**Background**

Workshops that make packaging, insulation parts, signs and stage scenery cut large foam blocks to shape. By hand this takes two people, and the cut wanders. They need a floor-standing CNC hot wire foam cutter that takes a whole standard block and is driven from a computer over USB.

**Goals**

- Take blocks 1,220 mm wide, 2,440 mm long and up to 1.4 m high, and cut them from end to end.
- Cut to within 2 mm of the table, so that little foam is left as a skin.
- Cut tapers: the two ends of the wire may be up to 250 mm apart in their paths.
- Keep a straight cut within 1 mm of its programmed line across the block.
- Move at 50 mm/s between cuts.
- Carry 1,500 N of foam and weights, spread over the table.
- Hold the wire at its height when the power fails.
- Stop both heat and motion with one emergency button.

**Constraints**

- Floor space at most 1.7 x 3.4 m, height at most 2.5 m, in an indoor workshop with foam dust.
- Mass at most 130 kg, as the machine is carried in and put together on site.
- Supply 230 V single-phase, rated power 520 W.
- Voltage on the bare wire below 60 V DC.
- Volume 120 machines a year.
- The maker is a small machine builder. It has no moulds or casting tools, and two fitters assemble each machine with hand tools.

## Design

**Where the movement goes**

The forces are small and the distances long. The wire barely pushes on the foam, but it has to sweep 2.44 m along the table and more than 1.4 m upward, and its two ends must be able to part by 250 mm.

Moving the table under a fixed wire would need about 2 x 2.44 = 4.9 m of floor, and I have 3.4 m. So the table stands still and the wire travels. A portal with a beam over the top would keep both sides in step, but that is what a taper forbids. I therefore use two free towers, each with its own X and Y axis, and leave their tops unconnected.

The frame is 1,480 x 3,000 mm and the towers end 2,255 mm above the floor. The wire runs from 179 to 2,649 mm behind the front face, and the table lies from 190 to 2,630 mm, so the wire clears both ends of a full block. Its height runs from 1 to 1,621 mm above the table. Between the innermost parts of the carriages 1,252 mm stay free, 16 mm on each side of a 1,220 mm block.

**The wire and what it does to the towers**

I choose 0.4 mm nickel-chromium wire at about 15 N. At 1.06 g/m over 1,314 mm it sags wL²/8T = 0.15 mm, which leaves most of the 1 mm for lean, drag and drives. Hot, it grows about 6 mm. A spring at each end, 1 mm stainless wire with 29 coils, has a rate of Gd⁴/8D³n = 0.3 N/mm, so the tension falls by only 1 N. With 250 mm between the ends the wire path is 24 mm longer, and the tension rises to about 18 N.

The wire turns upward round a grooved brass rod, which also feeds the current. The wire's 11.4 ohms take 3.2 A at 36 V, or 114 W. A strip of phenolic laminate insulates rod and spring from the carriage.

With the wire at the top and a full taper, 18 N at 1.65 m bends the tower's foot with 30 N m. The tower is 30 x 60 profile with the 60 mm side along the table. The weak direction lies along the wire, where leaning changes the tension and tips the wire down a little. I estimate 7 mm of lean at each side, which the springs absorb, and up to 0.4 mm of drop.

**One drive for four axes**

Belts would be light and fast. But a wire carriage weighs about 10 N, and on a pulley that moves 100 mm a turn it would load the motor with 0.16 N m and probably drop when the power fails. A ball screw of lead 10 brings that down to about 0.015 N m, which I expect the motor's detent torque to hold without a brake.

I use the same module on X, so that one bracket, bearing block, cover and nut housing serve all four axes. It sits on a 30 x 60 section, with a 16 mm screw 35 mm above one slot and the guide beside it. A NEMA 23 stepper of 1.2 N m, used at half its torque and with 90% passed by the screw, gives 2π x 0.6 x 0.9 / 0.016 = 210 N on X and 340 N on Y. I estimate that X needs 65 N. At 50 mm/s the X screw, lead 16, turns 188 rpm and the Y screw 300 rpm.

Two 6001 bearings hold each screw at the motor end, and one floats at the far end.

On X the wire's moment rolls the tower about a single rail. 30 N m over the 20 mm rail width is 1.5 kN, far below the rating of 17.8 kN even if one of the two blocks takes it all. On Y the wire pulls only 79 mm below and 40 mm beside the guide block's middle. 18 N there loads it with about 120 N, of a rated 3.72 kN, so one long block on a miniature rail 12 is enough.

**A thin screw 2.9 m long**

This is the price of using screws on X. With the nut at one end, 2.7 m hang free. Taking a 13.5 mm root, the sag is wL⁴/185EI = 11.5 mm, and the screw leans in its far bearing by wL³/48EI, almost 1 degree, several times what a 6001 bears. It whirls near 315 rpm, so 188 rpm alone would pass. A 25 mm screw would still sag over 4 mm and add about 12 kg to the pair.

Instead, two acetal eyes ride on each X screw, one on either side of the nut, each with a keel in the beam's slot. A 1,500 mm rod ties them together. The nut runs free for 1,407 mm, then pushes one eye, which draws the other after it. The longest free length is almost halved. I estimate about 1 mm of sag and whirling near 1,000 rpm.

**Frame, table and how they are made**

The floor frame is slotted 6063 profile, sawn, drilled and joined with M8 bolts into its cores. It needs no welding jig and comes apart for carrying. Four bearers carry the table, and their eight posts stand directly over eight levelling feet, so the table load goes to the floor without bending the frame.

The table is a whole 12 mm plywood sheet with a 0.5 mm phenolic facing that the hot wire may touch.

The X rail needs a straight seat. Packing it up from a standard profile would take 2.7 m of loose strip, so the side beam gets its own extrusion with the seat built in; 240 beams of 3 m a year justify the die. The seat is milled true, with a shoulder for the rail. The Y rail stands on an extruded riser, located by a lip round the tower's edge.

Blocks and housings are milled from 6061, brackets and the box are cut from steel sheet and folded, and the bearing sleeves and contact rods are turned. At 120 machines none of these needs a mould. The motor's holes in its bracket, two of them close to a bend, are drilled after folding.

**Power, cables and stopping**

A 400 x 300 x 110 mm box on the front member holds the supplies, four drivers and the control board. The emergency button drops a contactor that feeds both the motor and wire supplies. Each tower's cable runs through a lying chain beside its beam, and the heater lead through a hanging chain of 28 mm radius. Every axis end has an inductive switch, which the carriage plate covers before a guide block reaches the rubber buffer.

Motors, screws, rails, bearings, chains, switches and power units are bought.

**Putting it together and getting at it**

The frame comes first, with its beams, legs and feet, then the control box and the table. On each beam the rail goes on, and the screw, with nut, eyes and fixed bearing already on it, is lowered in as one set. Each tower is built lying flat and then stood on its guide blocks. Apart from the box's welded and pressed fittings, everything goes together with hand tools.

For service, four screws free the box's wired back plate. The table begins only 80 mm behind it, barely enough to draw the electronics out, so it is better taken off first; it comes off with its facing in place. Motor and coupling come away from the screw's end.

**Check against the brief**

- Block size: met. 1,252 mm clear width, still roughly 1,235 mm with both towers leaning in, full length swept, wire up to 1,621 mm.
- Within 2 mm of the table: to be tested. The wire runs 1 mm over a flat, unloaded board. On three bearers 880 mm apart, a front overhang of 430 mm would sag 2 to 4 mm under 1,500 N, and the skin there would grow to between 3 and 5 mm. Four bearers 642 mm apart leave only 257 mm at each end. There the load bends the board by wL⁴/8EI = 0.27 mm (E 7 GPa), of which the next span takes back 0.03 mm. Between the bearers it sags 5wL⁴/384EI = 1.11 mm, less at least 0.87 mm for the moments over them, so 0.24 mm is the most in either place. The bearers' ends, with 280 mm of table beyond the posts, sink another 0.17 mm. That makes 0.41 mm, or 0.48 mm with the table's own weight, and leaves 0.5 mm for warping. Plywood can warp by 1 mm, which would miss the limit, so a flatter board or more screws along the bearers must be settled before the test.
- Taper of 250 mm: the springs allow about 300 mm; to be tested. No mechanical stop limits the offset, so the control software refuses any path that parts the ends by more than 250 mm. But it can't see a stalled motor, and the other tower's 210 N would then tear the hot wire. The guard against that is missing: a switch that trips on the springs' stretch, before they reach their limit, must open the emergency circuit. Its place beside a spring, and its leads' way through both chains to the box, have to be worked out.
- Cut within 1 mm: to be tested. 0.1 N of drag along the wire bows it by FL/8T = 1.1 mm, so the feed that melts each foam almost without touch has to be found. The motors have no encoders, and a lost step goes unseen until the next homing.
- 50 mm/s: met by the sums, at 19% of the whirling speed on X and about 40% on Y, where up to 1.76 m of screw hang free.
- Table load: met for strength, with about 240 N on the worst post, the table's own weight included, against 1,960 N for its foot, and under 1 MPa of bending in the board.
- Holding without power: to be tested against the motor's real detent torque.
- Emergency stop: missed should the contactor stick. The button drops it, and both supplies hang on it, but there is no second channel. A second contactor must therefore sit in series with it, and the start circuit must refuse if either has stuck; room for it in the box has to be found, and the 15 W control supply checked for a second coil.
- Size: met. About 1.49 x 3.01 m, 2,257 mm high over the caps, against 1.7 x 3.4 m and 2.5 m.
- Mass: to be weighed. Adding up the groups gives about 117 kg, which is under 130 kg.
- 520 W: to be measured. The supplies can deliver 350 + 150 + 15 = 515 W, and with their losses they would exceed the rating if all ran full at once. The wire takes 114 W at most; the motors' draw has to be worked out, and the drivers' current limited to suit.
- Wire voltage: met, 36 V at most against 60 V.
- USB: to be tested. The box has the socket and the lead to the board; the software isn't in the model.

The screws and rails have only their own seals against foam dust, and the acetal eyes will wear. Both belong on the service list. The box's fan and louvres have no filter yet; one must be added, and the cooling checked with it.

The model that follows doesn't have the two safeguards yet, at the wire and at the contactor. They hold up its release.

design.py (build123d, millimetres) builds the pieces and their assembly, and ends with product, the parts list, where each made piece names the folder of its shop programs. Its other words: bodies: what moves as one, the first standing still; joins: how the copies of a body hold; joints: a tree, each at 0 in the pose drawn; flexible: thin and springy; stops: copies that meet at the end of a range; couples: gears, screws, belts and cables; followers: pushed along until they touch; springs: their two ends; cables: drawn only; order: each copy with the way it comes from, and how far; show: about six seconds of the product at work; prop: only held or worked on; carries: the load of its use; yearly: how many are made in a year; spec: the ratings, loads, sizes and flows of such a product; drives: what moves each axis; tools: tool points with their payload. Part 1 of 4:

FILE: design.py
"""Two-tower CNC hot wire foam cutter. The table runs along y, the wire lies along x."""
import collections
import functools
import math

from build123d import *


# ---- Slotted profile, 30 series with slot 8
CELL, SLOT, LIP, SLOT_ROOM, SLOT_DEPTH, SLOT_FLOOR = 30, 8.2, 2.1, 16.5, 9, 9.4
CORE, PROFILE_WALL, PROFILE_R = 6.8, 1.5, 1.5  # core hole for M8
CORE_THREAD, FRAME_THREAD = 22, 16  # depth of M8 in the cores of upright and of level bars
HEAD_ROOM = 13.5  # counterbore that lets a head bear on the slot's floor
BEAM_CAP_T, CAP_T, CAP_PEG = 3, 2, 8  # caps on the open ends of the side beams, and of cross members and towers
BREAK = 0.3  # cut edges that a hand meets are broken by so much, in their programs or by tumbling
CLEAR = {3: 3.4, 4: 4.5, 5: 5.5, 6: 6.6, 8: 9}  # clearance holes
PITCH = {3: 0.5, 4: 0.7, 5: 0.8, 6: 1, 8: 1.25}
TAP_DRILL, RUN_OUT = {3: 2.5, 4: 3.3, 5: 4.2, 6: 5, 8: CORE}, 2  # the drill goes so many pitches deeper than the tap

# ---- Floor frame and table
FRAME_W, FRAME_L, LEG = 1480, 3000, 80
FRAME_Z, FRAME_TOP = LEG + CELL / 2, LEG + CELL
SIDE_X = (FRAME_W - CELL) / 2
TABLE_W, TABLE_L, TABLE_T, MAT_T, TABLE_Y = 1220, 2440, 12, 0.5, 1410
BEARER_PITCH = 642  # the loaded board sags alike between the bearers and beyond them
BEARERS_Y = [TABLE_Y + k * BEARER_PITCH for k in (-1.5, -0.5, 0.5, 1.5)]
POST_X, POST_L, TABLE_BEARER_L = 330, 85, 1100  # under the table
TABLE_Z = FRAME_TOP + POST_L + CELL
TABLE_TOP = TABLE_Z + TABLE_T + MAT_T
FOAM, FOAM_AT = (1050, 2120, 20), (25, 1300)
GUSSET, GUSSET_NOSE, GUSSET_T, GUSSET_HOLES = 78, 14, 2, (20, 50)

# ---- Drive module, the same on all four axes. Its own frame: x across with the guide at +x, y from the motor's back along the screw, z up from the profile's face
SCREW_X = 660  # the X screws, from the middle
AXIS_H, GUIDE_X = 35, CELL
DECK_H = 53  # underside of a carriage plate
# Profile rail 20 on X and miniature rail 12 on Y: place, section, holes, and how many holes lie from screw to screw
Rail = collections.namedtuple("Rail", "x width height waist pitch end screw hole head sink every")
X_RAIL, Y_RAIL = Rail(33, 20, 17.5, 14.6, 60, 7, 5, 6, 9.5, 8.5, 1), Rail(GUIDE_X, 12, 8, 10, 25, 5, 3, 3.5, 6, 4.5, 2)
# Their blocks: top and underside above the rail's seat, size, and holes across and along
Guide = collections.namedtuple("Guide", "height gap width length steel holes screw deep")
X_GUIDE, Y_GUIDE = Guide(30, 4.6, 44, 77.5, 50.5, (32, 36), 5, 6), Guide(13, 3, 27, 45.4, 32.4, (20, 20), 3, 3.5)
SEAT_H, SEAT_WALL, SEAT_TOP, SEAT_RIB, SEAT_FOOT, SEAT_SHOULDER = DECK_H - X_GUIDE.height, 2, 4, (8, 10), 20, 3.5  # the X rail's seat on the side beam
BEAM_LIP, BEAM_CORE = 3, 9  # the side beam's lower slots have thick lips, and its cores are hollow
RISER_H, RISER_WALL, RISER_FLOOR, RISER_RIB, RISER_EDGE = DECK_H - Y_GUIDE.height, 1.5, 2.2, (6, 5), 2  # the Y rail's riser
RISER_PITCH, RISER_ACCESS = 150, 8.5  # its screws, and the holes that let them in
MOTOR_FACE, BRACKET_T, BRACKET_W, BRACKET_H, BRACKET_BOLTS = 56, 3, 66, 66, (16, 40)
COUPLING_Y, COUPLING_D, COUPLING_L, COUPLING_SCREWS = 64, 25, 30, (6, 24)
BALL_D, JOURNAL, JOURNAL_L, JOURNAL_THREAD, DRIVE_END, DRIVE_END_L, FAR_JOURNAL_L = 16, 12, 36, 14, 10, 15, 11  # ball screw and its ends
BEARING_D, BEARING_W, SLEEVE_D, SLEEVE_L = 28, 8, 16, 8  # 6001-2RS
FIXED_Y = 123  # middle of the fixed bearing block
BLOCK_L, BLOCK_W, BLOCK_H, BLOCK_LUG, BLOCK_REACH, BLOCK_BOLTS, BLOCK_EDGE = 26, 38, 55, 14, 38, 13, 6
COVER_T, COVER_BORE, COVER_GAP, COVER_HOLES, COVER_THREAD, SHIM_T = 4, 22, 0.2, 27, 9, 0.1  # clamp and preload the fixed bearings
TONGUE_W, TONGUE_H = 7.8, 1.5  # lies in the slot under the screw
NUT_D, NUT_L, NUT_FLANGE, NUT_FLANGE_T, NUT_FLATS, NUT_CIRCLE = 28, 57, 48, 10, 40, 38  # DIN 69051
HOUSING_L, HOUSING_BELOW = 40, 20
HOUSING_HOLES = [(x, y) for x in (-16.5, 16.5) for y in (22, 34)]
FLANGE_HOLES = [(NUT_CIRCLE / 2 * math.cos(math.radians(a)), NUT_CIRCLE / 2 * math.sin(math.radians(a))) for a in (45, 135, 225, 315)]
STOP_W, STOP_L, STOP_POST, STOP_H, STOP_SEAT, STOP_BOLT = 18, 40, 8, 50, 42, 18
BUFFER_D, BUFFER_L, BUFFER_H, BUFFER_STUD = 15, 8, 44, 6
SWITCH, SWITCH_EYE, SWITCH_SCREWS, SWITCH_SEAT = (18, 30, 10), 17, (11, 33), 6.5  # eye and screws from the stop's face
TRIP = BUFFER_L + SWITCH_EYE  # a carriage plate trips its switch, 1 under it, this far past the rail's end and before it meets the buffer

# ---- X axes and towers
BEAM_TOP = FRAME_TOP + CELL
X_LEAD, X_FAR = 16, FRAME_L - 30
X_STOP_Y, X_STOP_REACH = 109, 30  # the front stop stands beside the coupling, and its buffer reaches past the bearing block
X_RAIL_Y = X_STOP_Y + X_STOP_REACH + BUFFER_L
X_RAIL_L = FRAME_L - 2 * X_RAIL_Y
X_PLATE_T, X_PLATE_L, X_GUIDES, X_NUT, X_TOWER = 15, 316, (98, 240), 153, (55, 32)
DOWEL_D, DOWEL_L, DOWEL_PITCH = 8, 24, 58  # stand in the tower's front and rear slots
TOWER_X, TOWER_Y, TOWER_TOP = SCREW_X + X_TOWER[0], 1220, 2255  # far enough out for a block as wide as the table to pass
TOWER_Z = BEAM_TOP + DECK_H + X_PLATE_T
TOWER_L = TOWER_TOP - TOWER_Z
X_AT = TOWER_Y - X_TOWER[1]  # the X plates' front edge
X_RANGE = [X_RAIL_Y - X_STOP_REACH - TRIP - X_AT, X_RAIL_Y + X_RAIL_L + TRIP - X_PLATE_L - X_AT]  # the wire passes both ends of the table
# Two travelling supports carry each X screw, one on either side of its nut, and a rod ties them together
SUPPORT_L, SUPPORT_W, SUPPORT_H, SUPPORT_KEEL, SUPPORT_BORE = 24, 20, 47, 3, BALL_D + 0.5  # the eye passes beside the guide blocks and under the plate
SUPPORT_STEM, SUPPORT_WAIST, SUPPORT_R = 16, (26, 31), 6  # the stem passes between the heads of the nut's screws
SUPPORT_LEAD_IN = 1  # on the keel and at the rod's socket
TIE_D, TIE_L, TIE_H, TIE_PLAY, TIE_SOCKET, TIE_THREAD = 6, 1500, 5, 0.5, 18, 8  # the rod hangs over the slot, under the nut's flange
SUPPORT_GAP = TIE_L - 2 * TIE_SOCKET
FREE_RUN = SUPPORT_GAP - NUT_L  # of the nut, from one support to the other
SUPPORT_Y = X_AT + X_NUT + X_RANGE[1] + NUT_L - NUT_FLANGE_T  # the rear support's inner face, where the nut leaves it at the end of its travel

# ---- Y axes and wire carriages
Y_LEAD, Y_RAIL_Y, Y_RAIL_L, Y_FAR = 10, 245, 1720, TOWER_L - 15
Y_PLATE_T, Y_PLATE_L, Y_PLATE_SIDES, Y_GUIDES = 8, 150, (-22, 50), (98,)
Y_AT = 1214  # the Y plates' upper edge, below the tower's top
Y_RANGE = [Y_AT + Y_PLATE_L - Y_RAIL_Y - Y_RAIL_L - TRIP, Y_AT - Y_RAIL_Y + TRIP]  # the wire comes down to 1 above the table
INSULATOR_W, INSULATOR_T, INSULATOR_UP, INSULATOR_DOWN, INSULATOR_EDGE = 34, 6, 109, 176, 6  # up and down from the plate's upper edge
INSULATOR_SCREWS = (35, 115)
WIRE_D, WIRE_OFF = 0.4, 14  # the wire runs this far behind the insulator
CONTACT_D, CONTACT_L, CONTACT_ROOT, CONTACT_AT = 20, 20, 16.6, (14, 168)  # the wire turns round it
WIRE_R = (CONTACT_ROOT + WIRE_D) / 2
LUG_W, LUG_L, LUG_AT = 12, 20, (CONTACT_AT[0] + WIRE_R, -97)  # tensioner
EYE_DROP, EYE_R, EYE_WIRE = 30, 3.2, 2
SPRING_WIRE, SPRING_D, SPRING_COILS, SPRING_FREE, SPRING_L = 1, 11, 29, 48, 96  # 0.3 N/mm, 15 N

# ---- Cable chains
CHAIN_ROOM = (10, 15)
CHAIN_H, LINK_W, LINK_L, LINK_FLOOR, LINK_HOLES = 15, 22, 36, 3, 14
X_LINK_Y, X_LINK_AT, X_LINK_SPACER, X_LOOP_Y, X_BOW_TAIL = 1580, (SIDE_X - SCREW_X, X_PLATE_L - LINK_L / 2), 10, 2205, 54
TRAY_W, TRAY_H, TRAY_T, TRAY_L, TRAY_ENDS = 26, 15, 1.5, 1390, (22, 10)  # from its ends to the fixed link and to its last screw
SLIDE_Y, SLIDE_L, SLIDE_WALL, SLIDE_LEGS, SLIDE_LAND, SLIDE_PITCH = 420, 1070, 10, 12, 3, 450  # carries the chain's upper run ahead of the tray
Y_LINK_Z, Y_LOOP_Z, Y_CHAIN_R = 1150, 600, 28  # the hanging chain is long enough for the carriage to reach its upper buffer
CHAIN_BRACKET_W, CHAIN_BRACKET_T, CHAIN_BRACKET_LEG = 48, 3, 90
CHAIN_BRACKET_REACH = CELL / 2 + CHAIN_H + 2 * Y_CHAIN_R + CHAIN_BRACKET_T + HOUSING_HOLES[0][0]
CHAIN_BRACKET_LINK = DECK_H + Y_PLATE_T + CHAIN_BRACKET_T + CELL / 2
JUNCTION, JUNCTION_Z, JUNCTION_SCREWS = (28, 56, 26), 260, 68  # behind each tower
BUNDLE_CLAMPS_X, SIDE_CLAMP_Y, PLATE_CLAMP = (-500, -230, 40, 500), 290, (40, 40)
BEAM_CLIPS_Y, REAR_CLIPS_Z, OUTER_CLIPS_Z = range(250, 2900, 640), range(400, 2000, 510), (400, 1030)  # keep the cables in the slots
CLAMP_ROOM, BUNDLE_ROOM, CLAMP_WALL, IN_SLOT = 10, 16, 1.5, 5.2  # a cable's middle lies IN_SLOT under the profile's face

# ---- Control box. Its own frame: x from the middle, y from the front, z from its floor
BOX_X, BOX_W, BOX_H, BOX_D, BOX_T = 380, 400, 300, 110, 1.2
OPENING, DOOR_GAP, HINGE_GAP, DOOR_D = (350, 256), 2, 5, 14.2
DOOR_W, DOOR_H, DOOR_X = OPENING[0] - DOOR_GAP - HINGE_GAP, OPENING[1] - 2 * DOOR_GAP, (HINGE_GAP - DOOR_GAP) / 2
HINGE_L, HINGE_LEAF, HINGE_R, HINGES_Z = 40, 16, 2.2, (70, 230)  # inside the door
HINGE_AT = ((HINGE_GAP - OPENING[0]) / 2, 2 * BOX_T - HINGE_R)
LOCK_AT, ROCKER_AT, DOOR_EARTH = (130, 142), (-106, 81), (-130, 215)
DOOR_CLAMP, RIM_CLAMP = (-144, 86), (-187, 140)  # hold the door's leads on both sides of the hinge
KEEPER_W, KEEPER_X, KEEPER_FOOT, KEEPER_REACH = 40, OPENING[0] / 2 + 4, 14, 16
CONTROLS_Y, KNOB_X, START_X, ESTOP_X = 52, -178, -132, -84
LOUVRE, LOUVRE_Y, LOUVRES_Z = (64, 10, 4), 54, [78 + 24 * k for k in range(7)]
FAN_AT, FAN_HOLE_D, GRILLE_PITCH, GRILLE_R = (55, 145), 4.8, (7.6, 6.6), 28  # in the right wall; the holes' mouths are coined
FAN_GRILLE = [(FAN_AT[1] + a, FAN_AT[0] + b) for a, b in ((GRILLE_PITCH[0] * (i + j % 2 / 2), GRILLE_PITCH[1] * j) for j in range(-4, 5) for i in range(-4, 4)) if math.hypot(a, b) < GRILLE_R]
ENTRY_Y, SOCKETS_X, GLAND_X = 72, (-165, -130, -95, -60, -8), 70  # in the floor
AXIS_SOCKETS = {"left X": 1, "left Y": 0, "right X": 2, "right Y": 3}  # each axis's socket, in the order of the drivers and of the board's channels
BOX_BOLTS_X, CLAMP_BAR = (-170, 0, 170), (392, 25, 6)  # the bar holds the thin floor down on the cross member
BOX_EARTH, OUTER_EARTH, BACK_EARTH, FRAME_EARTH_X = (120, 45), (-35, 45), (180, 240), 270
BACK_T, BACK_RIM, BACK_PLAY, BACK_SCREWS_Z = 1.5, 18, 0.3, (40, 260)  # the back plate
BACK_FACE, BACK_SCREW_Y = BOX_D - BACK_T, BOX_D - 10
MOTOR_SUPPLY, MOTOR_SUPPLY_AT, MOTOR_SUPPLY_HOLES = (215, 115, 30), (-82, 228), (150, 50)
WIRE_SUPPLY, WIRE_SUPPLY_AT, WIRE_SUPPLY_HOLES = (159, 97, 30), (-105, 100), (117, 77)
SUPPLY_STEP = 17
DRIVER, DRIVER_HOLES, DRIVERS_X, DRIVER_Z = (33, 98, 62), 112, (28, 66, 104, 142), 92
HAT_L, HAT_AT, HAT_HOLES, HAT_H, DEVICE_H, TERMINALS_H = 130, (104, 228), 100, 7.5, 86, 50
DEVICES = {"Heat relay": (52, 18), "Contactor": (80, 36), "Breaker": (108, 18), "Control supply": (127, 18), "Terminal block": (152, 30)}  # x and width
BOARD, BOARD_AT, BOARD_HOLES, STANDOFF_L = (80, 120, 1.6), (-125, 100), (60, 110), 40
BOARD_PLUGS = {**{f"switches {k}": (-33, 36 - 20 * k) for k in range(4)}, **{f"driver {k}": (33, 36 - 20 * k) for k in range(4)},
               "power": (-15, -52), "heat": (2, -52), "stop": (16, -52), "usb": (8, 56)}

LOW, HIGH = (Align.CENTER, Align.CENTER, Align.MIN), (Align.CENTER, Align.CENTER, Align.MAX)
AHEAD = (Align.CENTER, Align.MIN, Align.MIN)
UP, DOWN, BACK, FRONT = (0, 0, 1), (0, 0, -1), (0, 1, 0), (0, -1, 0)


def grid(width, height):
    """The corners of a centred hole pattern."""
    return [(a * width / 2, b * height / 2) for a in (-1, 1) for b in (-1, 1)]


def frame(origin, z=(0, 0, 1), x=None):
    """A place with its z, and if it matters its x, along the given directions."""
    return Plane(origin, x_dir=x or ((0, 1, 0) if abs(Vector(z).X) > 0.9 else (1, 0, 0)), z_dir=z).location


# ======== Bought units, to their data sheets

# ---- Stepper motor NEMA 23 x 56
MOTOR_S = 56.4  # side of the square flange
MOTOR_L = 56  # body length behind the flange's face
MOTOR_P = 47.14  # pitch of the four screw holes
MOTOR_HOLE = 5.1  # screw hole: thread's diameter (NEMA 8 to 17, tapped) or through hole (23, 34)
MOTOR_DEEP = 5  # depth of the screw hole
MOTOR_PILOT = 38.1  # centring boss's diameter
MOTOR_PH = 1.6  # centring boss's height
MOTOR_D = 8  # shaft diameter
MOTOR_SL = 21  # shaft's length from the flange's face
MOTOR_FLAT = 7.5  # from the flat, or the keyway's floor, to the shaft's far side; equal to D if round
MOTOR_CUT = 8  # width of the flat or keyway
MOTOR_CL = 15  # length of the flat or keyway from the shaft's end
MOTOR_FRONT = 5  # front end cap's thickness
MOTOR_REAR = 14  # rear end cap's thickness
MOTOR_CH = 4  # chamfer of the four corners
MOTOR_HEAD = 4.8  # room cut in the corners for screw heads, radius; 0 if the holes are tapped
MOTOR_WIRE = 1.5  # lead's outer diameter
MOTOR_BACK = 22  # round recess over the rear bearing


def motor_helper(top, tall):
    """A length of the body behind the flange, with room for the screw heads."""
    with BuildPart() as block:
        with Locations((0, 0, top - tall / 2)):
            Box(MOTOR_S, MOTOR_S, tall)
        chamfer(block.edges().filter_by(Axis.Z), MOTOR_CH)
        if MOTOR_HEAD:
            for a in (45, 135, 225, 315):
                with Locations(Location((0, 0, 0), (0, 0, a)) * Location((MOTOR_P * 0.7071, 0, top - tall / 2))):
                    Cylinder(MOTOR_HEAD, tall, mode=Mode.SUBTRACT)
                    Box(MOTOR_S, 2 * MOTOR_HEAD, tall, align=(Align.MIN, Align.CENTER, Align.CENTER), mode=Mode.SUBTRACT)
    return block.part


def make_motor_caps():
    with BuildPart() as caps:
        with Locations((0, 0, -MOTOR_FRONT / 2)):
            Box(MOTOR_S, MOTOR_S, MOTOR_FRONT)
        chamfer(caps.edges().filter_by(Axis.Z), MOTOR_CH)
        with Locations((0, 0, MOTOR_PH / 2)):
            Cylinder(MOTOR_PILOT / 2, MOTOR_PH)
        with Locations((0, 0, MOTOR_PH)):
            Hole(MOTOR_D / 2 + 0.1, MOTOR_PH + MOTOR_FRONT - 1)
            CounterBoreHole(MOTOR_D / 2 + 0.1, MOTOR_D * 0.9, 0.6, MOTOR_PH + 1)  # shallow recess in front of the bearing
        with Locations(*[(x, y, 0) for x in (-MOTOR_P / 2, MOTOR_P / 2) for y in (-MOTOR_P / 2, MOTOR_P / 2)]):
            Hole(MOTOR_HOLE / 2, MOTOR_DEEP)
        add(motor_helper(MOTOR_REAR - MOTOR_L, MOTOR_REAR))
        with Locations((0, -MOTOR_S / 2, MOTOR_REAR * 0.6 - MOTOR_L)):
            Box(4 * MOTOR_WIRE + 1.5, 4, MOTOR_WIRE + 1.5, mode=Mode.SUBTRACT)  # where the leads come out
        with Locations(frame((0, 0, -MOTOR_L), DOWN)):
            CounterBoreHole(MOTOR_D / 2 + 0.1, MOTOR_BACK / 2, 1, 5)
        if not MOTOR_HEAD:
            with Locations(*[(x, y, -MOTOR_L + 0.6) for x in (-MOTOR_P / 2, MOTOR_P / 2) for y in (-MOTOR_P / 2, MOTOR_P / 2)]):
                Cylinder((MOTOR_S - MOTOR_P) / 4, 1.2, mode=Mode.SUBTRACT)  # the case screws' heads lie in these
    return caps.part


def make_motor_stator():
    return motor_helper(-MOTOR_FRONT, MOTOR_L - MOTOR_FRONT - MOTOR_REAR)


def make_motor_shaft():
    low = 1.2 - MOTOR_FRONT
    with BuildPart() as shaft:
        with Locations((0, 0, (MOTOR_SL + low) / 2)):
            Cylinder(MOTOR_D / 2, MOTOR_SL - low)
        chamfer(shaft.edges().group_by(Axis.Z)[-1], 0.06 * MOTOR_D)
        if MOTOR_FLAT < MOTOR_D:
            with Locations((0, MOTOR_FLAT - MOTOR_D / 2, MOTOR_SL - MOTOR_CL / 2)):
                Box(MOTOR_CUT, MOTOR_D, MOTOR_CL, align=(Align.CENTER, Align.MIN, Align.CENTER), mode=Mode.SUBTRACT)
    return shaft.part


def make_motor_leads():
    with BuildPart() as leads:  # the first 12 mm of about 300
        with Locations(*[Location((k * MOTOR_WIRE * 1.05, -MOTOR_S / 2 - 5, MOTOR_REAR * 0.6 - MOTOR_L), (90, 0, 0)) for k in (-1.5, -0.5, 0.5, 1.5)]):
            Cylinder(MOTOR_WIRE / 2, 14)
    return leads.part


# ---- Bore circlip DIN 472 28 x 1.2
BORE_CLIP_T = 1.2  # ring thickness
BORE_CLIP_LUG = 4.8  # height of the lugs, across the ring
BORE_CLIP_B = 2.9  # ring's width opposite the gap
BORE_CLIP_HOLE = 2  # plier holes
BORE_CLIP_GROOVE = 29.4  # groove diameter
BORE_CLIP_GAP = 5.4  # gap between the lugs, fitted


def make_bore_clip_ring():
    outer = BORE_CLIP_GROOVE / 2  # it presses on the groove's floor
    reach, across = outer - BORE_CLIP_LUG + BORE_CLIP_HOLE, BORE_CLIP_GAP / 2 + BORE_CLIP_HOLE  # a plier hole from the middle of the ring, and of the gap
    turn = math.asin(across / reach)
    with BuildPart() as ring:
        with BuildSketch() as flat:
            Circle(outer + BORE_CLIP_B)
            with Locations((0, -0.2 * BORE_CLIP_B)):
                Circle(outer - 0.8 * BORE_CLIP_B, mode=Mode.SUBTRACT)  # off centre: the ring thins towards its lugs
            with Locations(Location((0, 0, 0), (0, 0, math.degrees(turn)))):
                with Locations((-BORE_CLIP_GAP / 4, -outer)):
                    Rectangle(2 * BORE_CLIP_HOLE + BORE_CLIP_GAP / 2, 2 * BORE_CLIP_LUG)
            mirror(about=Plane.YZ)
            Circle(outer, mode=Mode.INTERSECT)
            Rectangle(BORE_CLIP_GAP, 2 * outer, align=(Align.CENTER, Align.MAX), mode=Mode.SUBTRACT)
            fillet(flat.vertices(), 0.2 * BORE_CLIP_B)
            with Locations(*[(side * across, -reach * math.cos(turn)) for side in (-1, 1)]):
                Circle(BORE_CLIP_HOLE / 2, mode=Mode.SUBTRACT)  # for the pliers
        extrude(amount=BORE_CLIP_T)
    return ring.part


# ---- Shaft circlip DIN 471 12 x 1
SHAFT_CLIP_T = 1  # ring thickness
SHAFT_CLIP_LUG = 3.3  # height of the lugs, across the ring
SHAFT_CLIP_B = 1.8  # ring's width opposite the gap
SHAFT_CLIP_HOLE = 1.7  # plier holes
SHAFT_CLIP_WIDE = 3.4  # width of a lug, along the ring
SHAFT_CLIP_GROOVE = 11.5  # groove diameter
SHAFT_CLIP_GAP = 3.3  # gap between the lugs, fitted


def make_shaft_clip_ring():
    inner = SHAFT_CLIP_GROOVE / 2  # it sits on the groove's floor
    across = SHAFT_CLIP_GAP / 2 + SHAFT_CLIP_WIDE / 2  # from the middle to a plier hole
    with BuildPart() as ring:
        with BuildSketch() as flat:
            with Locations((0, 0.2 * SHAFT_CLIP_B)):
                Circle(inner + 0.8 * SHAFT_CLIP_B)  # off centre: the ring thins towards its lugs
            with Locations((-across, -0.6 * inner), (across, -0.6 * inner)):
                Rectangle(SHAFT_CLIP_WIDE, inner + SHAFT_CLIP_LUG, align=(Align.CENTER, Align.MAX))
            Circle(inner + SHAFT_CLIP_LUG, mode=Mode.INTERSECT)
            Circle(inner, mode=Mode.SUBTRACT)
            Rectangle(SHAFT_CLIP_GAP, inner + 2 * SHAFT_CLIP_LUG, align=(Align.CENTER, Align.MAX), mode=Mode.SUBTRACT)
            fillet(flat.vertices(), 0.15 * SHAFT_CLIP_B)
            down = math.sqrt((inner + SHAFT_CLIP_LUG - SHAFT_CLIP_HOLE) ** 2 - across**2)
            with Locations((-across, -down), (across, -down)):
                Circle(SHAFT_CLIP_HOLE / 2, mode=Mode.SUBTRACT)  # for the pliers
        extrude(amount=SHAFT_CLIP_T)
    return ring.part


# ---- Levelling foot M8 x 100
FOOT_M = 8  # thread diameter, M
FOOT_PITCH = 1.25  # thread pitch
FOOT_STUD = 100  # length of thread above the hexagon
FOOT_D = 40  # base diameter
FOOT_H = 21  # height from the floor to the hexagon's top
FOOT_RIM = 4.0  # height of the base's rim
FOOT_AF = 10  # hexagon for the spanner, across flats
FOOT_HEX = 5  # height of the hexagon
FOOT_BALL = 12  # ball diameter
FOOT_PAD = 0  # thickness of the rubber pad under the base, 0 for none


def make_foot_stud():
    ball = FOOT_PAD + 3 + FOOT_BALL / 2 - FOOT_H
    with BuildPart() as stud:
        Cylinder(FOOT_M / 2, FOOT_STUD, align=(Align.CENTER, Align.CENTER, Align.MIN))
        chamfer(stud.edges().sort_by(Axis.Z)[-1], FOOT_PITCH * 0.6)
        with BuildSketch():
            RegularPolygon(FOOT_AF / 2, 6, major_radius=False)
        extrude(amount=-FOOT_HEX)
        with Locations((0, 0, ball)):
            Sphere(FOOT_BALL / 2)
            Cylinder(FOOT_BALL * 0.29, -FOOT_HEX - ball, align=(Align.CENTER, Align.CENTER, Align.MIN))
    return stud.part


def make_foot_base():
    floor = -FOOT_H
    ball = floor + FOOT_PAD + 3 + FOOT_BALL / 2
    top = ball + FOOT_BALL * 0.24  # the socket closes over the ball and holds it
    with BuildPart() as base:
        with BuildSketch(Plane.XZ):
            with BuildLine():
                Polyline((0, floor + FOOT_PAD), (FOOT_D / 2, floor + FOOT_PAD), (FOOT_D / 2, floor + FOOT_PAD + FOOT_RIM), (FOOT_BALL * 0.85, top - FOOT_BALL * 0.2), (FOOT_BALL * 0.72, top), (0, top), close=True)
            make_face()
        revolve(axis=Axis.Z)
        fillet(base.edges().filter_by(GeomType.CIRCLE).group_by(SortBy.RADIUS)[-1].sort_by(Axis.Z)[-1], FOOT_RIM * 0.4)
        if FOOT_PAD:  # the rubber pad, set in a little from the rim
            with Locations((0, 0, floor)):
                Cylinder(FOOT_D / 2 - 1, FOOT_PAD, align=(Align.CENTER, Align.CENTER, Align.MIN))
        with Locations((0, 0, ball)):
            Sphere(FOOT_BALL / 2 + 0.1, mode=Mode.SUBTRACT)
    return base.part


# ---- Emergency stop button 22 mm
ESTOP_D = 22  # threaded body in the hole
ESTOP_COLLAR = 29.5  # collar diameter
ESTOP_COLLAR_H = 11  # collar height
ESTOP_HEAD = 30  # mushroom head diameter
ESTOP_HEAD_H = 19  # head height
ESTOP_RISE = 39  # head's top above the panel, without a key
ESTOP_TRAVEL = 5  # travel to the latch
ESTOP_KEY_D = 0  # lock barrel in the head, 0 for twist release
ESTOP_PANEL = 2  # panel thickness that it is drawn for
ESTOP_MAX_PANEL = 5  # thickest panel
ESTOP_NUT = 29  # fixing ring diameter
ESTOP_NUT_H = 6  # fixing ring height
ESTOP_DEEP = 47  # depth behind the panel's front, without solder tabs
ESTOP_BLOCK_W = 10  # width of one contact block
ESTOP_BLOCK_L = 38  # length of the contact blocks
ESTOP_BLOCKS = 1  # contact blocks side by side
ESTOP_SCREW = 5.5  # head of a terminal screw, turned from behind (0: solder tabs)
ESTOP_TERM_W = 0  # solder tab's width (0: screw terminals)
ESTOP_TERM_T = 0  # solder tab's thickness
ESTOP_TERM_L = 0  # solder tab's length


def make_estop_body():
    with BuildPart() as body:
        Cylinder(ESTOP_COLLAR / 2, ESTOP_COLLAR_H, align=(Align.CENTER, Align.CENTER, Align.MIN))
        fillet(body.edges().group_by(Axis.Z)[-1], 1.2)
        Cylinder(ESTOP_D / 2, ESTOP_MAX_PANEL + ESTOP_NUT_H + 2, rotation=(180, 0, 0), align=(Align.CENTER, Align.CENTER, Align.MIN))
        with Locations((0, 0, ESTOP_COLLAR_H)):
            Cylinder(0.41 * ESTOP_D + 0.15, 2 * ESTOP_TRAVEL + 2, mode=Mode.SUBTRACT)  # the head's stem slides here
    return body.part


def make_estop_head():
    with BuildPart() as head:
        with Locations((0, 0, ESTOP_RISE - ESTOP_HEAD_H / 2)):
            Cylinder(ESTOP_HEAD / 2, ESTOP_HEAD_H)
        fillet(head.edges().group_by(Axis.Z)[-1], 0.5 * ESTOP_HEAD_H)
        fillet(head.edges().group_by(Axis.Z)[0], 1.5)
        with Locations((0, 0, ESTOP_COLLAR_H - 0.8)):
            Cylinder(0.41 * ESTOP_D, ESTOP_RISE - ESTOP_COLLAR_H - 2, align=(Align.CENTER, Align.CENTER, Align.MIN))
        if ESTOP_KEY_D:
            with Locations((0, 0, ESTOP_RISE - 1)):
                Cylinder(ESTOP_KEY_D / 2, 5, align=(Align.CENTER, Align.CENTER, Align.MIN))
            with Locations((0, 0, ESTOP_RISE + 4)):
                Box(2, 0.55 * ESTOP_KEY_D, 6, mode=Mode.SUBTRACT)  # keyway
        else:
            with BuildSketch(Plane.XY.offset(ESTOP_RISE)):  # arrows that show the way to turn
                for a in (0, 120, 240):
                    SlotArc(CenterArc((0, 0), 0.19 * ESTOP_HEAD, a, 60), 0.035 * ESTOP_HEAD)
                    with Locations(Location((0.19 * ESTOP_HEAD * math.cos(math.radians(a)), 0.19 * ESTOP_HEAD * math.sin(math.radians(a)), 0), (0, 0, a + 30))):
                        RegularPolygon(0.07 * ESTOP_HEAD, 3)
            extrude(amount=-0.7, mode=Mode.SUBTRACT)
    return head.part


def make_estop_nut():
    with BuildPart() as nut:
        with Locations((0, 0, -ESTOP_PANEL - ESTOP_NUT_H / 2)):
            Cylinder(ESTOP_NUT / 2, ESTOP_NUT_H)
            with PolarLocations(ESTOP_NUT / 2, 12):
                Cylinder(0.05 * ESTOP_NUT, ESTOP_NUT_H, mode=Mode.SUBTRACT)
            Cylinder(ESTOP_D / 2, ESTOP_NUT_H, mode=Mode.SUBTRACT)
    return nut.part


def make_estop_contacts():
    top = -ESTOP_MAX_PANEL - ESTOP_NUT_H - 2
    with BuildPart() as contacts:
        with Locations((0, 0, top - 3)):
            Box(ESTOP_COLLAR, ESTOP_COLLAR, 6)  # coupling on the body's end
        fillet(contacts.edges().filter_by(Axis.Z), 2)
        with Locations((0, 0, (top - 6 - ESTOP_DEEP) / 2)):
            with GridLocations(ESTOP_BLOCK_W, 0, ESTOP_BLOCKS, 1):
                Box(ESTOP_BLOCK_W - 0.3, ESTOP_BLOCK_L, ESTOP_DEEP + top - 6)
        if ESTOP_SCREW:
            with GridLocations(ESTOP_BLOCK_W, ESTOP_BLOCK_L, ESTOP_BLOCKS, 2):
                with Locations((0, 0, 8 - ESTOP_DEEP)):
                    Box(4.5, 12, 4.5, mode=Mode.SUBTRACT)  # the wire goes in at the block's end
            with GridLocations(ESTOP_BLOCK_W, ESTOP_BLOCK_L - 10, ESTOP_BLOCKS, 2):
                with Locations((0, 0, -ESTOP_DEEP)):
                    Cylinder(ESTOP_SCREW / 2 + 0.5, 6, mode=Mode.SUBTRACT)
                with Locations((0, 0, 2.2 - ESTOP_DEEP)):
                    Cylinder(ESTOP_SCREW / 2, 2.4)  # terminal screw, sunk
                with Locations((0, 0, 1 - ESTOP_DEEP)):
                    Box(ESTOP_SCREW, 1, 1.6, mode=Mode.SUBTRACT)
        else:
            with Locations((0, 0, -ESTOP_DEEP - ESTOP_TERM_L / 2)):
                with GridLocations(ESTOP_BLOCK_W, ESTOP_BLOCK_L - 1.6 * ESTOP_TERM_W, ESTOP_BLOCKS, 2):
                    Box(ESTOP_TERM_W, ESTOP_TERM_T, ESTOP_TERM_L)
    return contacts.part


# ---- Push button 22 mm
START_BEZEL = 29.5  # bezel diameter
START_BEZEL_H = 11  # bezel height
START_THREAD = 22  # barrel thread, major diameter
START_BUTTON = 22.5  # button diameter
START_RAISE = 0  # button's top above the bezel
START_TRAVEL = 4  # button travel
START_PANEL = 2  # panel thickness for which the nut is drawn
START_BLOCKS = [-10]  # x of each contact block's middle
START_BLOCK_L = 40  # contact block length, along y
START_DEPTH = 52  # depth behind the panel's front


def make_start_barrel():
    with BuildPart() as barrel:
        with Locations((0, 0, START_BEZEL_H / 2)):
            Cylinder(START_BEZEL / 2, START_BEZEL_H)
        chamfer(barrel.edges().sort_by(Axis.Z)[-1], 2.2)
        with Locations((0, 0, -9)):
            Cylinder(START_THREAD / 2, 18)
        with Locations((0, 0, 1)):
            Cylinder(START_BUTTON / 2 + 0.15, 20, align=(Align.CENTER, Align.CENTER, Align.MIN), mode=Mode.SUBTRACT)
    return barrel.part


def make_start_button():
    with BuildPart() as button:
        with Locations((0, 0, 1.2 + START_TRAVEL)):
            Cylinder(START_BUTTON / 2, START_BEZEL_H + START_RAISE - 1.2 - START_TRAVEL, align=(Align.CENTER, Align.CENTER, Align.MIN))
        fillet(button.edges().sort_by(Axis.Z)[-1], 0.8)
    return button.part


def make_start_nut():
    with BuildPart() as nut:
        with BuildSketch(Plane.XY.offset(-START_PANEL)):
            Circle(14)
            with PolarLocations(14, 12):
                Circle(1, mode=Mode.SUBTRACT)  # grips for the ring spanner
            Circle(START_THREAD / 2, mode=Mode.SUBTRACT)
        extrude(amount=-5)
    return nut.part


def make_start_blocks():
    with BuildPart() as blocks:
        with BuildSketch(Plane.XY.offset(-14)):
            RectangleRounded(30, START_BLOCK_L, 2)  # collar that clips on the barrel
        extrude(amount=-10)
        with Locations((0, 0, -14)):
            Cylinder(START_THREAD / 2 + 0.05, 8, mode=Mode.SUBTRACT)
        with Locations(*[(x, 0, -12 - START_DEPTH / 2) for x in START_BLOCKS]):
            Box(9.6, START_BLOCK_L - 2, START_DEPTH - 24)
        with Locations(*[(x, s * (START_BLOCK_L / 2 - 6), -START_DEPTH) for x in START_BLOCKS for s in (-1, 1)]):
            Cylinder(3.3, 8, mode=Mode.SUBTRACT)  # terminal screws
        with Locations(*[(x, s * (START_BLOCK_L / 2 - 6), -START_DEPTH + 3) for x in START_BLOCKS for s in (-1, 1)]):
            Cylinder(2.8, 2.4)
            Box(6, 0.8, 1.2, align=(Align.CENTER, Align.CENTER, Align.MAX), mode=Mode.SUBTRACT)
    return blocks.part


# ---- Lit rocker switch 31 x 25
ROCKER_L = 31  # rim length, in front of the panel
ROCKER_W = 25  # rim width
ROCKER_RIM = 2.2  # rim thickness
ROCKER_CUT_L = 28.5  # cut-out length
ROCKER_CUT_W = 22  # cut-out width
ROCKER_PANEL_MIN = 0.8  # thinnest panel
ROCKER_PANEL_MAX = 3  # thickest panel
ROCKER_DEPTH = 17  # body depth behind the panel's front, without the tabs
ROCKER_TILT = 8  # tilt of the rocker to either side
ROCKER_TAB_W = 6.3  # width of the push-on tabs
ROCKER_TAB_L = 9  # length of the tabs
ROCKER_TABS = [[0, -5.5], [0, 5.5], [10, -5.5], [10, 5.5]]  # tabs' places, x and y


def make_rocker_housing():
    with BuildPart() as housing:
        with Locations((0, 0, ROCKER_RIM / 2)):
            Box(ROCKER_L, ROCKER_W, ROCKER_RIM)
        fillet(housing.edges().filter_by(Axis.Z), 1)
        chamfer(housing.faces().sort_by(Axis.Z)[-1].edges(), 0.5)
        with Locations((0, 0, -ROCKER_DEPTH / 2)):
            Box(ROCKER_CUT_L - 0.3, ROCKER_CUT_W - 0.3, ROCKER_DEPTH)
        with BuildSketch(Plane.XZ):  # snap wedges at both ends; their slopes take every panel thickness
            end = ROCKER_CUT_L / 2
            Polygon((end - 0.2, -ROCKER_PANEL_MIN), (end + 0.1, -ROCKER_PANEL_MIN), (end + 0.6, -ROCKER_PANEL_MAX), (end - 0.2, -ROCKER_DEPTH * 0.65), align=None)
            mirror(about=Plane.YZ)
        extrude(amount=ROCKER_CUT_W * 0.22, both=True)
        with Locations((0, 0, -2.5 - ROCKER_L / 10)):  # well for the rocker
            Box(ROCKER_CUT_L - 2.3, ROCKER_CUT_W - 1.7, ROCKER_L, align=(Align.CENTER, Align.CENTER, Align.MIN), mode=Mode.SUBTRACT)
        with Locations(Location((0, 0, ROCKER_RIM / 2), (90, 0, 0))):
            Cylinder(0.65, ROCKER_CUT_W - 0.8, mode=Mode.SUBTRACT)  # the rocker's pivots snap in here
        with Locations(*[(x, y, -ROCKER_DEPTH - ROCKER_TAB_L / 2) for x, y in ROCKER_TABS]):
            Box(0.8, ROCKER_TAB_W, ROCKER_TAB_L)
        with Locations(*[Location((x, y, -ROCKER_DEPTH - ROCKER_TAB_L * 0.6), (0, 90, 0)) for x, y in ROCKER_TABS]):
            Cylinder(ROCKER_TAB_W / 7, 2, mode=Mode.SUBTRACT)
    return housing.part


def make_rocker_rocker():
    r, slope = ROCKER_CUT_L / 2 - 1.3, math.tan(math.radians(ROCKER_TILT))
    top = ROCKER_RIM / 2 + 0.3  # height of the V's bottom above the pivot
    with BuildPart() as level:
        with BuildSketch(Plane.XZ):
            Circle(r)
            Polygon((0, top), (r, top + r * slope), (r, -2), (-r, -2), (-r, top + r * slope), align=None, mode=Mode.INTERSECT)
        extrude(amount=ROCKER_CUT_W / 2 - 1, both=True)
        with Locations(Location((0, 0, 0), (90, 0, 0))):
            Cylinder(0.6, ROCKER_CUT_W - 0.9)
        with BuildSketch(Plane(Location((0.55 * r, 0, top + 0.55 * r * slope), (0, -ROCKER_TILT, 0)))):
            Rectangle(r * 0.4, 0.6)  # I: on
        extrude(amount=-0.2, mode=Mode.SUBTRACT)
        with BuildSketch(Plane(Location((-0.55 * r, 0, top + 0.55 * r * slope), (0, ROCKER_TILT, 0)))):
            Circle(r * 0.2)  # O: off
            Circle(r * 0.2 - 0.5, mode=Mode.SUBTRACT)
        extrude(amount=-0.2, mode=Mode.SUBTRACT)
    with BuildPart() as rocker:
        with Locations(Location((0, 0, ROCKER_RIM / 2), (0, -ROCKER_TILT, 0))):
            add(level.part)
    return rocker.part


# ---- Cam lock 16 x 16
LOCK_D = 16  # barrel's thread
LOCK_FLAT = 13.5  # barrel across its two flats
LOCK_L = 16  # barrel length under the head
LOCK_HEAD = 19  # head diameter
LOCK_HEADH = 2  # head height
LOCK_PLUG = 11  # plug diameter
LOCK_AF = 19  # nut across flats
LOCK_NUT = 2.5  # nut thickness
LOCK_DOOR = 2  # door thickness that the nut is drawn for
LOCK_CAM = 42  # cam length from the plug's axis
LOCK_CAMW = 13  # cam width
LOCK_CAMT = 2  # cam thickness
LOCK_ROOT = -LOCK_L - 0.2  # the cam's near side
LOCK_SQUARE = 5.5  # square that drives the cam
LOCK_KEYW = 6.5  # key blade width
LOCK_KEYL = 10  # key blade length in the plug


def make_lock_barrel():
    with BuildPart() as barrel:
        Cylinder(LOCK_D / 2, LOCK_L, align=(Align.CENTER, Align.CENTER, Align.MAX))
        Box(LOCK_D, LOCK_FLAT, 2 * LOCK_L, mode=Mode.INTERSECT)
        Cylinder(LOCK_HEAD / 2, LOCK_HEADH, align=(Align.CENTER, Align.CENTER, Align.MIN))
        chamfer(barrel.edges().group_by(Axis.Z)[-1], 0.4 * LOCK_HEADH)
        with Locations((0, 0, LOCK_HEADH)):
            CounterBoreHole(LOCK_PLUG / 2 + 0.05, LOCK_PLUG / 2 + 1.05, 1)
    return barrel.part


def make_lock_plug():
    with BuildPart() as plug:
        with Locations((0, 0, LOCK_HEADH)):
            Cylinder(LOCK_PLUG / 2, LOCK_HEADH - LOCK_ROOT, align=HIGH)
            Cylinder(LOCK_PLUG / 2 + 1, 1, align=HIGH)
            Box(2.3, LOCK_KEYW + 0.3, 2 * LOCK_KEYL, mode=Mode.SUBTRACT)  # keyway
        with Locations(frame((0, 0, LOCK_ROOT), DOWN)):
            Box(LOCK_SQUARE, LOCK_SQUARE, LOCK_CAMT - 0.2, align=LOW)
            with Locations((0, 0, LOCK_CAMT)):
                Hole(4 / 2, 9.5)
    return plug.part


def make_lock_cam():
    with BuildPart() as cam:
        with BuildSketch(Plane.XY.offset(LOCK_ROOT)) as flat:
            Circle(LOCK_CAMW / 2)
            Rectangle(LOCK_CAM, LOCK_CAMW, align=(Align.MIN, Align.CENTER))
            fillet(flat.vertices().group_by(Axis.X)[-1], 3)
            Rectangle(LOCK_SQUARE + 0.1, LOCK_SQUARE + 0.1, mode=Mode.SUBTRACT)
        extrude(amount=-LOCK_CAMT)
    return cam.part


def make_lock_nut():
    with BuildPart() as nut:
        with BuildSketch(Plane.XY.offset(-LOCK_DOOR - LOCK_NUT)):
            RegularPolygon(LOCK_AF / 2, 6, major_radius=False)
            Circle(LOCK_D / 2 + 0.05, mode=Mode.SUBTRACT)
        extrude(amount=LOCK_NUT)
    return nut.part


# ---- Fan 60 x 25
FAN_S = 60  # side of the square frame
FAN_T = 25  # depth of the frame
FAN_P = 50  # pitch of the four screw holes
FAN_HOLE = 4.3  # screw hole
FAN_FL = 4  # thickness of each of the two flanges
FAN_BORE = 57  # air duct's inner diameter
FAN_HUB = 31  # rotor hub's diameter
FAN_BLADES = 7  # blades
FAN_ARMS = 3  # struts that hold the motor
FAN_ARM = 3  # depth of the struts
FAN_WIRE = 1.2  # lead's outer diameter


def make_fan_frame():
    with BuildPart() as frame:
        with BuildSketch(Plane.XY, Plane.XY.offset(FAN_T - FAN_FL)):
            RectangleRounded(FAN_S, FAN_S, (FAN_S - FAN_P) * 0.42)
        extrude(amount=FAN_FL)
        with Locations((0, 0, FAN_T / 2)):
            Cylinder(FAN_S / 2 - 0.2, FAN_T)
            Cylinder(FAN_BORE / 2, FAN_T, mode=Mode.SUBTRACT)
        with Locations((0, 0, FAN_ARM / 2)):
            Cylinder(FAN_HUB / 2, FAN_ARM)  # motor's base, with the circuit board inside
        reach = (FAN_BORE + 1 - FAN_HUB) / 2 + 1
        for k in range(FAN_ARMS):
            with Locations(Location((0, 0, 0), (0, 0, 360 / FAN_ARMS * k - 90)) * Location((FAN_HUB / 2 - 1 + reach / 2, 0, FAN_ARM / 2))):
                Box(reach, 2 * FAN_WIRE + 1.4, FAN_ARM)
        with Locations(*[(x, y, FAN_T / 2) for x in (-FAN_P / 2, FAN_P / 2) for y in (-FAN_P / 2, FAN_P / 2)]):
            Cylinder(FAN_HOLE / 2, FAN_T, mode=Mode.SUBTRACT)
        with Locations((0, -FAN_HUB / 2 + 1 - FAN_S / 2, FAN_WIRE / 2)):
            Box(2 * FAN_WIRE + 0.1, FAN_S, FAN_WIRE + 0.1, mode=Mode.SUBTRACT)  # the leads' channel, out through the flange
    return frame.part


def make_fan_rotor():
    low, high = FAN_ARM + 0.4, FAN_T - 0.5
    tall, tip = high - low - 0.8, FAN_BORE / 2 - 0.012 * FAN_S - 0.1
    with BuildPart() as blade:
        for r, lean in ((FAN_HUB / 2 - 0.6, 48), (tip + 2, 28)):
            c, s = math.cos(math.radians(lean)), math.sin(math.radians(lean))
            half = tall / s / 2 * 0.94
            with BuildSketch(Plane((r, 0, (low + high) / 2), (0, c, s), (1, 0, 0))):
                with BuildLine():
                    ThreePointArc((-half, 0), (0, half * 0.14 + 0.5 + FAN_S / 150), (half, 0))
                    ThreePointArc((half, 0), (0, half * 0.14), (-half, 0))
                make_face()
        loft()
        with Locations((0, 0, (low + high) / 2)):
            Cylinder(tip, high - low, mode=Mode.INTERSECT)
    with BuildPart() as rotor:
        with Locations((0, 0, (low + high) / 2)):
            Cylinder(FAN_HUB / 2, high - low)
        fillet(rotor.edges().group_by(Axis.Z)[-1], FAN_HUB * 0.04)
        for k in range(FAN_BLADES):
            add(blade.part.rotate(Axis.Z, 360 / FAN_BLADES * k))
    return rotor.part


def make_fan_leads():
    start, end = -FAN_HUB / 2 + 0.9, -FAN_S / 2 - 12  # the first 12 mm of about 300
    with BuildPart() as leads:
        with Locations(*[Location((x, (start + end) / 2, FAN_WIRE / 2), (90, 0, 0)) for x in (-FAN_WIRE / 2, FAN_WIRE / 2)]):
            Cylinder(FAN_WIRE / 2 - 0.02, start - end)
    return leads.part


# ---- Male-female hexagon standoff M4 x 30 + 8
BUFFER_POST_M = 4  # both threads, major diameter
BUFFER_POST_PITCH = 0.7  # thread pitch
BUFFER_POST_L = 30  # length of the hexagon, the height that it gives
BUFFER_POST_STUD = 8  # stud length
BUFFER_POST_AF = 7  # width across flats
BUFFER_POST_DEPTH = 8  # female thread depth


def make_buffer_post_standoff():
    up, down = (Align.CENTER, Align.CENTER, Align.MIN), (Align.CENTER, Align.CENTER, Align.MAX)
    with BuildPart() as standoff:
        Cylinder(0.59 * BUFFER_POST_AF, BUFFER_POST_L, align=up)
        chamfer(standoff.edges().filter_by(GeomType.CIRCLE), 0.08 * BUFFER_POST_AF)  # turned ends, which cut the hexagon's corners
        with BuildSketch():
            RegularPolygon(BUFFER_POST_AF / 2, 6, major_radius=False, rotation=30)
        extrude(amount=BUFFER_POST_L, mode=Mode.INTERSECT)
        with Locations((0, 0, BUFFER_POST_L)):
            Cylinder(BUFFER_POST_M / 2, BUFFER_POST_DEPTH, align=down, mode=Mode.SUBTRACT)  # female thread, at its major diameter
        Cylinder(BUFFER_POST_M / 2 - 0.65 * BUFFER_POST_PITCH, 1.5 * BUFFER_POST_PITCH, align=down)  # undercut
        with Locations((0, 0, -1.5 * BUFFER_POST_PITCH)):
            Cylinder(BUFFER_POST_M / 2, BUFFER_POST_STUD - 1.5 * BUFFER_POST_PITCH, align=down)  # stud
        chamfer(standoff.edges().group_by(Axis.Z)[0], 0.6 * BUFFER_POST_PITCH)
    return standoff.part


def blind_thread(m, depth):
    Hole(m / 2, depth)
    Hole(TAP_DRILL[m] / 2, depth + RUN_OUT * PITCH[m])

# ======== Made pieces: profiles, sawn along x

@functools.cache
def profile_section(cells):
    """30 x 30, or 30 x 60 with a hollow middle."""
    half, knee = CELL / 2, CELL / 2 - SLOT_DEPTH + (SLOT_ROOM - SLOT_FLOOR) / 2
    flank = [(SLOT / 2, half), (SLOT / 2, half - LIP), (SLOT_ROOM / 2, half - LIP), (SLOT_ROOM / 2, knee), (SLOT_FLOOR / 2, half - SLOT_DEPTH)]
    centres = [(k - (cells - 1) / 2) * CELL for k in range(cells)]
    slots = [Location((c, 0), a) for c in centres for a in (0, 180)] + [Location((centres[0], 0), 90), Location((centres[-1], 0), -90)]
    void = half - SLOT_ROOM / 2 - 2 * PROFILE_WALL
    with BuildSketch() as section:
        RectangleRounded(cells * CELL, CELL, PROFILE_R)
        with Locations(*slots):
            Polygon(*[(-x, y) for x, y in flank], *flank[::-1], align=None, mode=Mode.SUBTRACT)
        with Locations(*[(c, 0) for c in centres]):
            Circle(CORE / 2, mode=Mode.SUBTRACT)
        with Locations(*grid(cells * CELL - 2 * PROFILE_WALL - void, CELL - 2 * PROFILE_WALL - void)):
            Rectangle(void, void, mode=Mode.SUBTRACT)
        if cells == 2:
            neck = half - SLOT_ROOM / 2 - PROFILE_WALL
            side = [(neck, PROFILE_WALL - half), (neck, neck - SLOT_DEPTH - SLOT_FLOOR / 2), (SLOT_DEPTH, -SLOT_FLOOR / 2)]
            side += [(x, -y) for x, y in side[::-1]]
            Polygon(*side, *[(-x, -y) for x, y in side], align=None, mode=Mode.SUBTRACT)
    return section.sketch


def profile_bar(length, cells=1, holes=(), sunk=(), tapped_ends=(), thread_depth=CORE_THREAD):
    """holes, sunk: (x, the face it is drilled from, screw size); tapped_ends: the ends, -1 or 1, whose cores take M8."""
    with BuildPart() as bar:
        with BuildSketch(Plane.YZ.offset(-length / 2)):
            add(profile_section(cells))
        extrude(amount=length)
        for x, face, m in (*holes, *sunk):
            with Locations(frame(Vector(x, 0, 0) + Vector(face) * CELL / 2, face)):
                Hole(CLEAR[m] / 2, CELL)
                if (x, face, m) in sunk:
                    Hole(HEAD_ROOM / 2, SLOT_DEPTH)
        for end in tapped_ends:
            with Locations(*[frame((end * length / 2, (k - (cells - 1) / 2) * CELL, 0), (end, 0, 0)) for k in range(cells)]):
                Hole(8 / 2, thread_depth)
    return bar.part


BEAM_BOLTS_X = [s * x for s in (-1, 1) for x in (SCREW_X, SCREW_X + CELL)]
BARS = {
    "cross_member": dict(length=FRAME_W, holes=[(x, DOWN, 6) for x in BEAM_BOLTS_X],
                         sunk=[(BOX_X + x, DOWN, 6) for x in BOX_BOLTS_X] + [(s * SIDE_X, FRONT, 8) for s in (-1, 1)]),
    "side_member": dict(length=FRAME_L - 2 * CELL, sunk=[(y - FRAME_L / 2, FRONT, 8) for y in BEARERS_Y], tapped_ends=(-1, 1), thread_depth=FRAME_THREAD),
    "frame_bearer": dict(length=FRAME_W - 2 * CELL, holes=[(s * POST_X, DOWN, 8) for s in (-1, 1)], sunk=[(x, DOWN, 6) for x in BEAM_BOLTS_X],
                         tapped_ends=(-1, 1), thread_depth=FRAME_THREAD),
    "leg": dict(length=LEG),
    "table_post": dict(length=POST_L, tapped_ends=(-1, 1)),
    "table_bearer": dict(length=TABLE_BEARER_L, holes=[(s * POST_X, UP, 8) for s in (-1, 1)]),
    "tower": dict(length=TOWER_L, cells=2, tapped_ends=(-1,)),
}


def make_cross_member():
    return profile_bar(**BARS["cross_member"])


def make_side_member():
    return profile_bar(**BARS["side_member"])


def make_frame_bearer():
    return profile_bar(**BARS["frame_bearer"])


def make_leg():
    return profile_bar(**BARS["leg"])


def make_table_post():
    return profile_bar(**BARS["table_post"])


def make_table_bearer():
    return profile_bar(**BARS["table_bearer"])


def rail_holes(rail, length, every=1):
    """Places along a rail, from its middle."""
    spans = int((length - 2 * rail.end) // rail.pitch)
    return [(k - spans / 2) * rail.pitch for k in range(0, spans + 1, every)]


def beam_section(stock=0):
    """The 30 x 60 profile with a bridge over its outer slot: the seat of a size 20 rail. stock: left on seat and shoulder for milling."""
    outside, datum, inside = GUIDE_X + CELL / 2, X_RAIL.x + X_RAIL.width / 2, X_RAIL.x - X_RAIL.width / 2 - 1
    knee, under, (rib, deep) = AXIS_H - HOUSING_BELOW - 1, SEAT_H - SEAT_TOP, SEAT_RIB  # the inner wall spreads below the nut housing
    with BuildSketch() as section:
        add(profile_section(2))
        with GridLocations(CELL, 1, 2, 1):
            RectangleRounded(BEAM_CORE, BEAM_CORE, PROFILE_R, mode=Mode.SUBTRACT)
            with Locations((0, (BEAM_LIP - CELL) / 2)):
                Rectangle(SLOT_ROOM, BEAM_LIP)
                Rectangle(SLOT, BEAM_LIP, mode=Mode.SUBTRACT)
        with Locations((-CELL / 2, CELL / 2)):  # the drive module's origin
            Polygon((SEAT_FOOT, 0), (outside - PROFILE_R, 0), (outside - PROFILE_R, -PROFILE_R), (outside, -PROFILE_R), (outside, SEAT_H + SEAT_SHOULDER),
                    (datum - stock, SEAT_H + SEAT_SHOULDER), (datum - stock, SEAT_H + stock), (inside, SEAT_H + stock), (inside, knee), align=None)
            Polygon((SEAT_FOOT + SEAT_WALL, 0), (outside - SEAT_WALL, 0), (outside - SEAT_WALL, under), (X_RAIL.x + rib / 2 + 1, under), (X_RAIL.x + rib / 2, SEAT_H - deep),
                    (X_RAIL.x - rib / 2, SEAT_H - deep), (X_RAIL.x - rib / 2 - 1, under), (inside + SEAT_WALL, under), (inside + SEAT_WALL, knee), align=None, mode=Mode.SUBTRACT)
    return section.sketch


SEAT_HOLES = [(x, X_RAIL.x - CELL / 2, CELL / 2 + SEAT_H) for x in rail_holes(X_RAIL, X_RAIL_L, X_RAIL.every)]


def make_side_beam():
    """The seat is as long as the rail; beyond it the slot lies open for bearing blocks and stops."""
    with BuildPart() as beam:
        with BuildSketch(Plane.YZ.offset(-FRAME_L / 2)):
            add(beam_section())
        extrude(amount=FRAME_L)
        with Locations(*[(s * (FRAME_L - X_RAIL_Y) / 2, 0, CELL / 2) for s in (-1, 1)]):
            Box(X_RAIL_Y, 3 * CELL, CELL, align=LOW, mode=Mode.SUBTRACT)
        with Locations(*SEAT_HOLES):
            Hole(X_RAIL.screw / 2, SEAT_RIB[1] + 1)
    return beam.part


def make_tower():
    """Its foot is milled square."""
    return profile_bar(**BARS["tower"])


def riser_section():
    """Upright toward the screw, and spread on the outer side, where a lip hooks round the tower's edge. The miniature rail 12 lies against a shoulder."""
    datum, edge, (rib, deep), under = Y_RAIL.width / 2, CELL / 2, RISER_RIB, RISER_H - RISER_FLOOR
    inside, top = -datum - 1, datum + RISER_EDGE
    with BuildSketch() as section:
        Polygon((inside, 0), (edge, 0), (edge, -2 * RISER_EDGE), (edge + RISER_WALL, -2 * RISER_EDGE), (edge + RISER_WALL, RISER_FLOOR), (top, under),
                (top, RISER_H + RISER_EDGE), (datum, RISER_H + RISER_EDGE), (datum, RISER_H), (inside, RISER_H), align=None)
        Polygon((inside + RISER_WALL, RISER_FLOOR), (edge - 0.1, RISER_FLOOR), (top - RISER_WALL - 0.1, under), (rib / 2 + 0.5, under), (rib / 2, RISER_H - deep),
                (-rib / 2, RISER_H - deep), (-rib / 2 - 0.5, under), (inside + RISER_WALL, under), align=None, mode=Mode.SUBTRACT)
    return section.sketch


RISER_SCREWS = [s * x for s in (-1, 1) for x in range(RISER_PITCH // 2, Y_RAIL_L // 2, RISER_PITCH)]  # under holes of the rail that have no screw


def make_y_riser():
    """Lifts the rail so that the carriage plate clears the ball nut."""
    with BuildPart() as bar:
        with BuildSketch(Plane.YZ.offset(-Y_RAIL_L / 2)):
            add(riser_section())
        extrude(amount=Y_RAIL_L)
        with Locations(*[(x, 0, RISER_H) for x in rail_holes(Y_RAIL, Y_RAIL_L, Y_RAIL.every)]):
            Hole(Y_RAIL.screw / 2, RISER_RIB[1] + 1)
        with Locations(*[(x, 0, RISER_H) for x in RISER_SCREWS]):
            CounterBoreHole(CLEAR[4] / 2, RISER_ACCESS / 2, RISER_RIB[1] + 1, RISER_H)
    return bar.part


TRAY_HOLES = [TRAY_ENDS[0] + s * LINK_HOLES / 2 for s in (-1, 1)] + [TRAY_L - TRAY_ENDS[1]]


def make_chain_tray():
    """A channel in which the lying chain rolls."""
    with BuildPart() as channel:
        with BuildSketch(Plane.YZ):
            Rectangle(TRAY_W, TRAY_H, align=(Align.CENTER, Align.MIN))
            with Locations((0, TRAY_T)):
                Rectangle(TRAY_W - 2 * TRAY_T, TRAY_H, align=(Align.CENTER, Align.MIN), mode=Mode.SUBTRACT)
        extrude(amount=TRAY_L)
        with Locations(*[(x, 0, TRAY_T) for x in TRAY_HOLES]):
            Hole(CLEAR[4] / 2, TRAY_T)
    return channel.part


SLIDE_H, SLIDE_SINK = TRAY_T + CHAIN_H + 0.5, 9.4  # just above the chain's lower run; takes ISO 10642 M4
SLIDE_HOLES = [SLIDE_L / 2 + k * SLIDE_PITCH for k in (-1, 0, 1)]


def slide_section():
    """A trough on two legs; the tower's cable lies beside them, under its floor."""
    wide, leg, under = TRAY_W / 2, SLIDE_LEGS / 2, SLIDE_H - TRAY_T
    half = [(leg - TRAY_T, SLIDE_H - SLIDE_LAND), (leg - TRAY_T, 0), (leg, 0), (leg, under), (wide, under), (wide, SLIDE_H + SLIDE_WALL),
            (wide - TRAY_T, SLIDE_H + SLIDE_WALL), (wide - TRAY_T, SLIDE_H)]
    with BuildSketch() as section:
        Polygon(*half, *[(-y, z) for y, z in half[::-1]], align=None)
    return section.sketch


def make_chain_slide():
    with BuildPart() as trough:
        with BuildSketch(Plane.YZ):
            add(slide_section())
        extrude(amount=SLIDE_L)
        with Locations(*[(x, 0, SLIDE_H) for x in SLIDE_HOLES]):
            CounterSinkHole(CLEAR[4] / 2, SLIDE_SINK / 2, SLIDE_LAND, 90)
    return trough.part


# ======== Made pieces: the table

TABLE_SCREWS = [(s * POST_X, y - TABLE_Y) for s in (-1, 1) for y in BEARERS_Y]
TABLE_SINK, MAT_HOLE = 18, 19  # take ISO 10642 M8


def make_table_board():
    with BuildPart() as board:
        Box(TABLE_W, TABLE_L, TABLE_T, align=LOW)
        with Locations(*[(x, y, TABLE_T) for x, y in TABLE_SCREWS]):
            CounterSinkHole(CLEAR[8] / 2, TABLE_SINK / 2, TABLE_T, 90)
    return board.part


def make_table_mat():
    """A facing that the hot wire may touch."""
    with BuildPart() as mat:
        Box(TABLE_W, TABLE_L, MAT_T, align=LOW)
        with Locations(*[(x, y, MAT_T) for x, y in TABLE_SCREWS]):  # the table comes off with the mat on it
            Hole(MAT_HOLE / 2)
    return mat.part
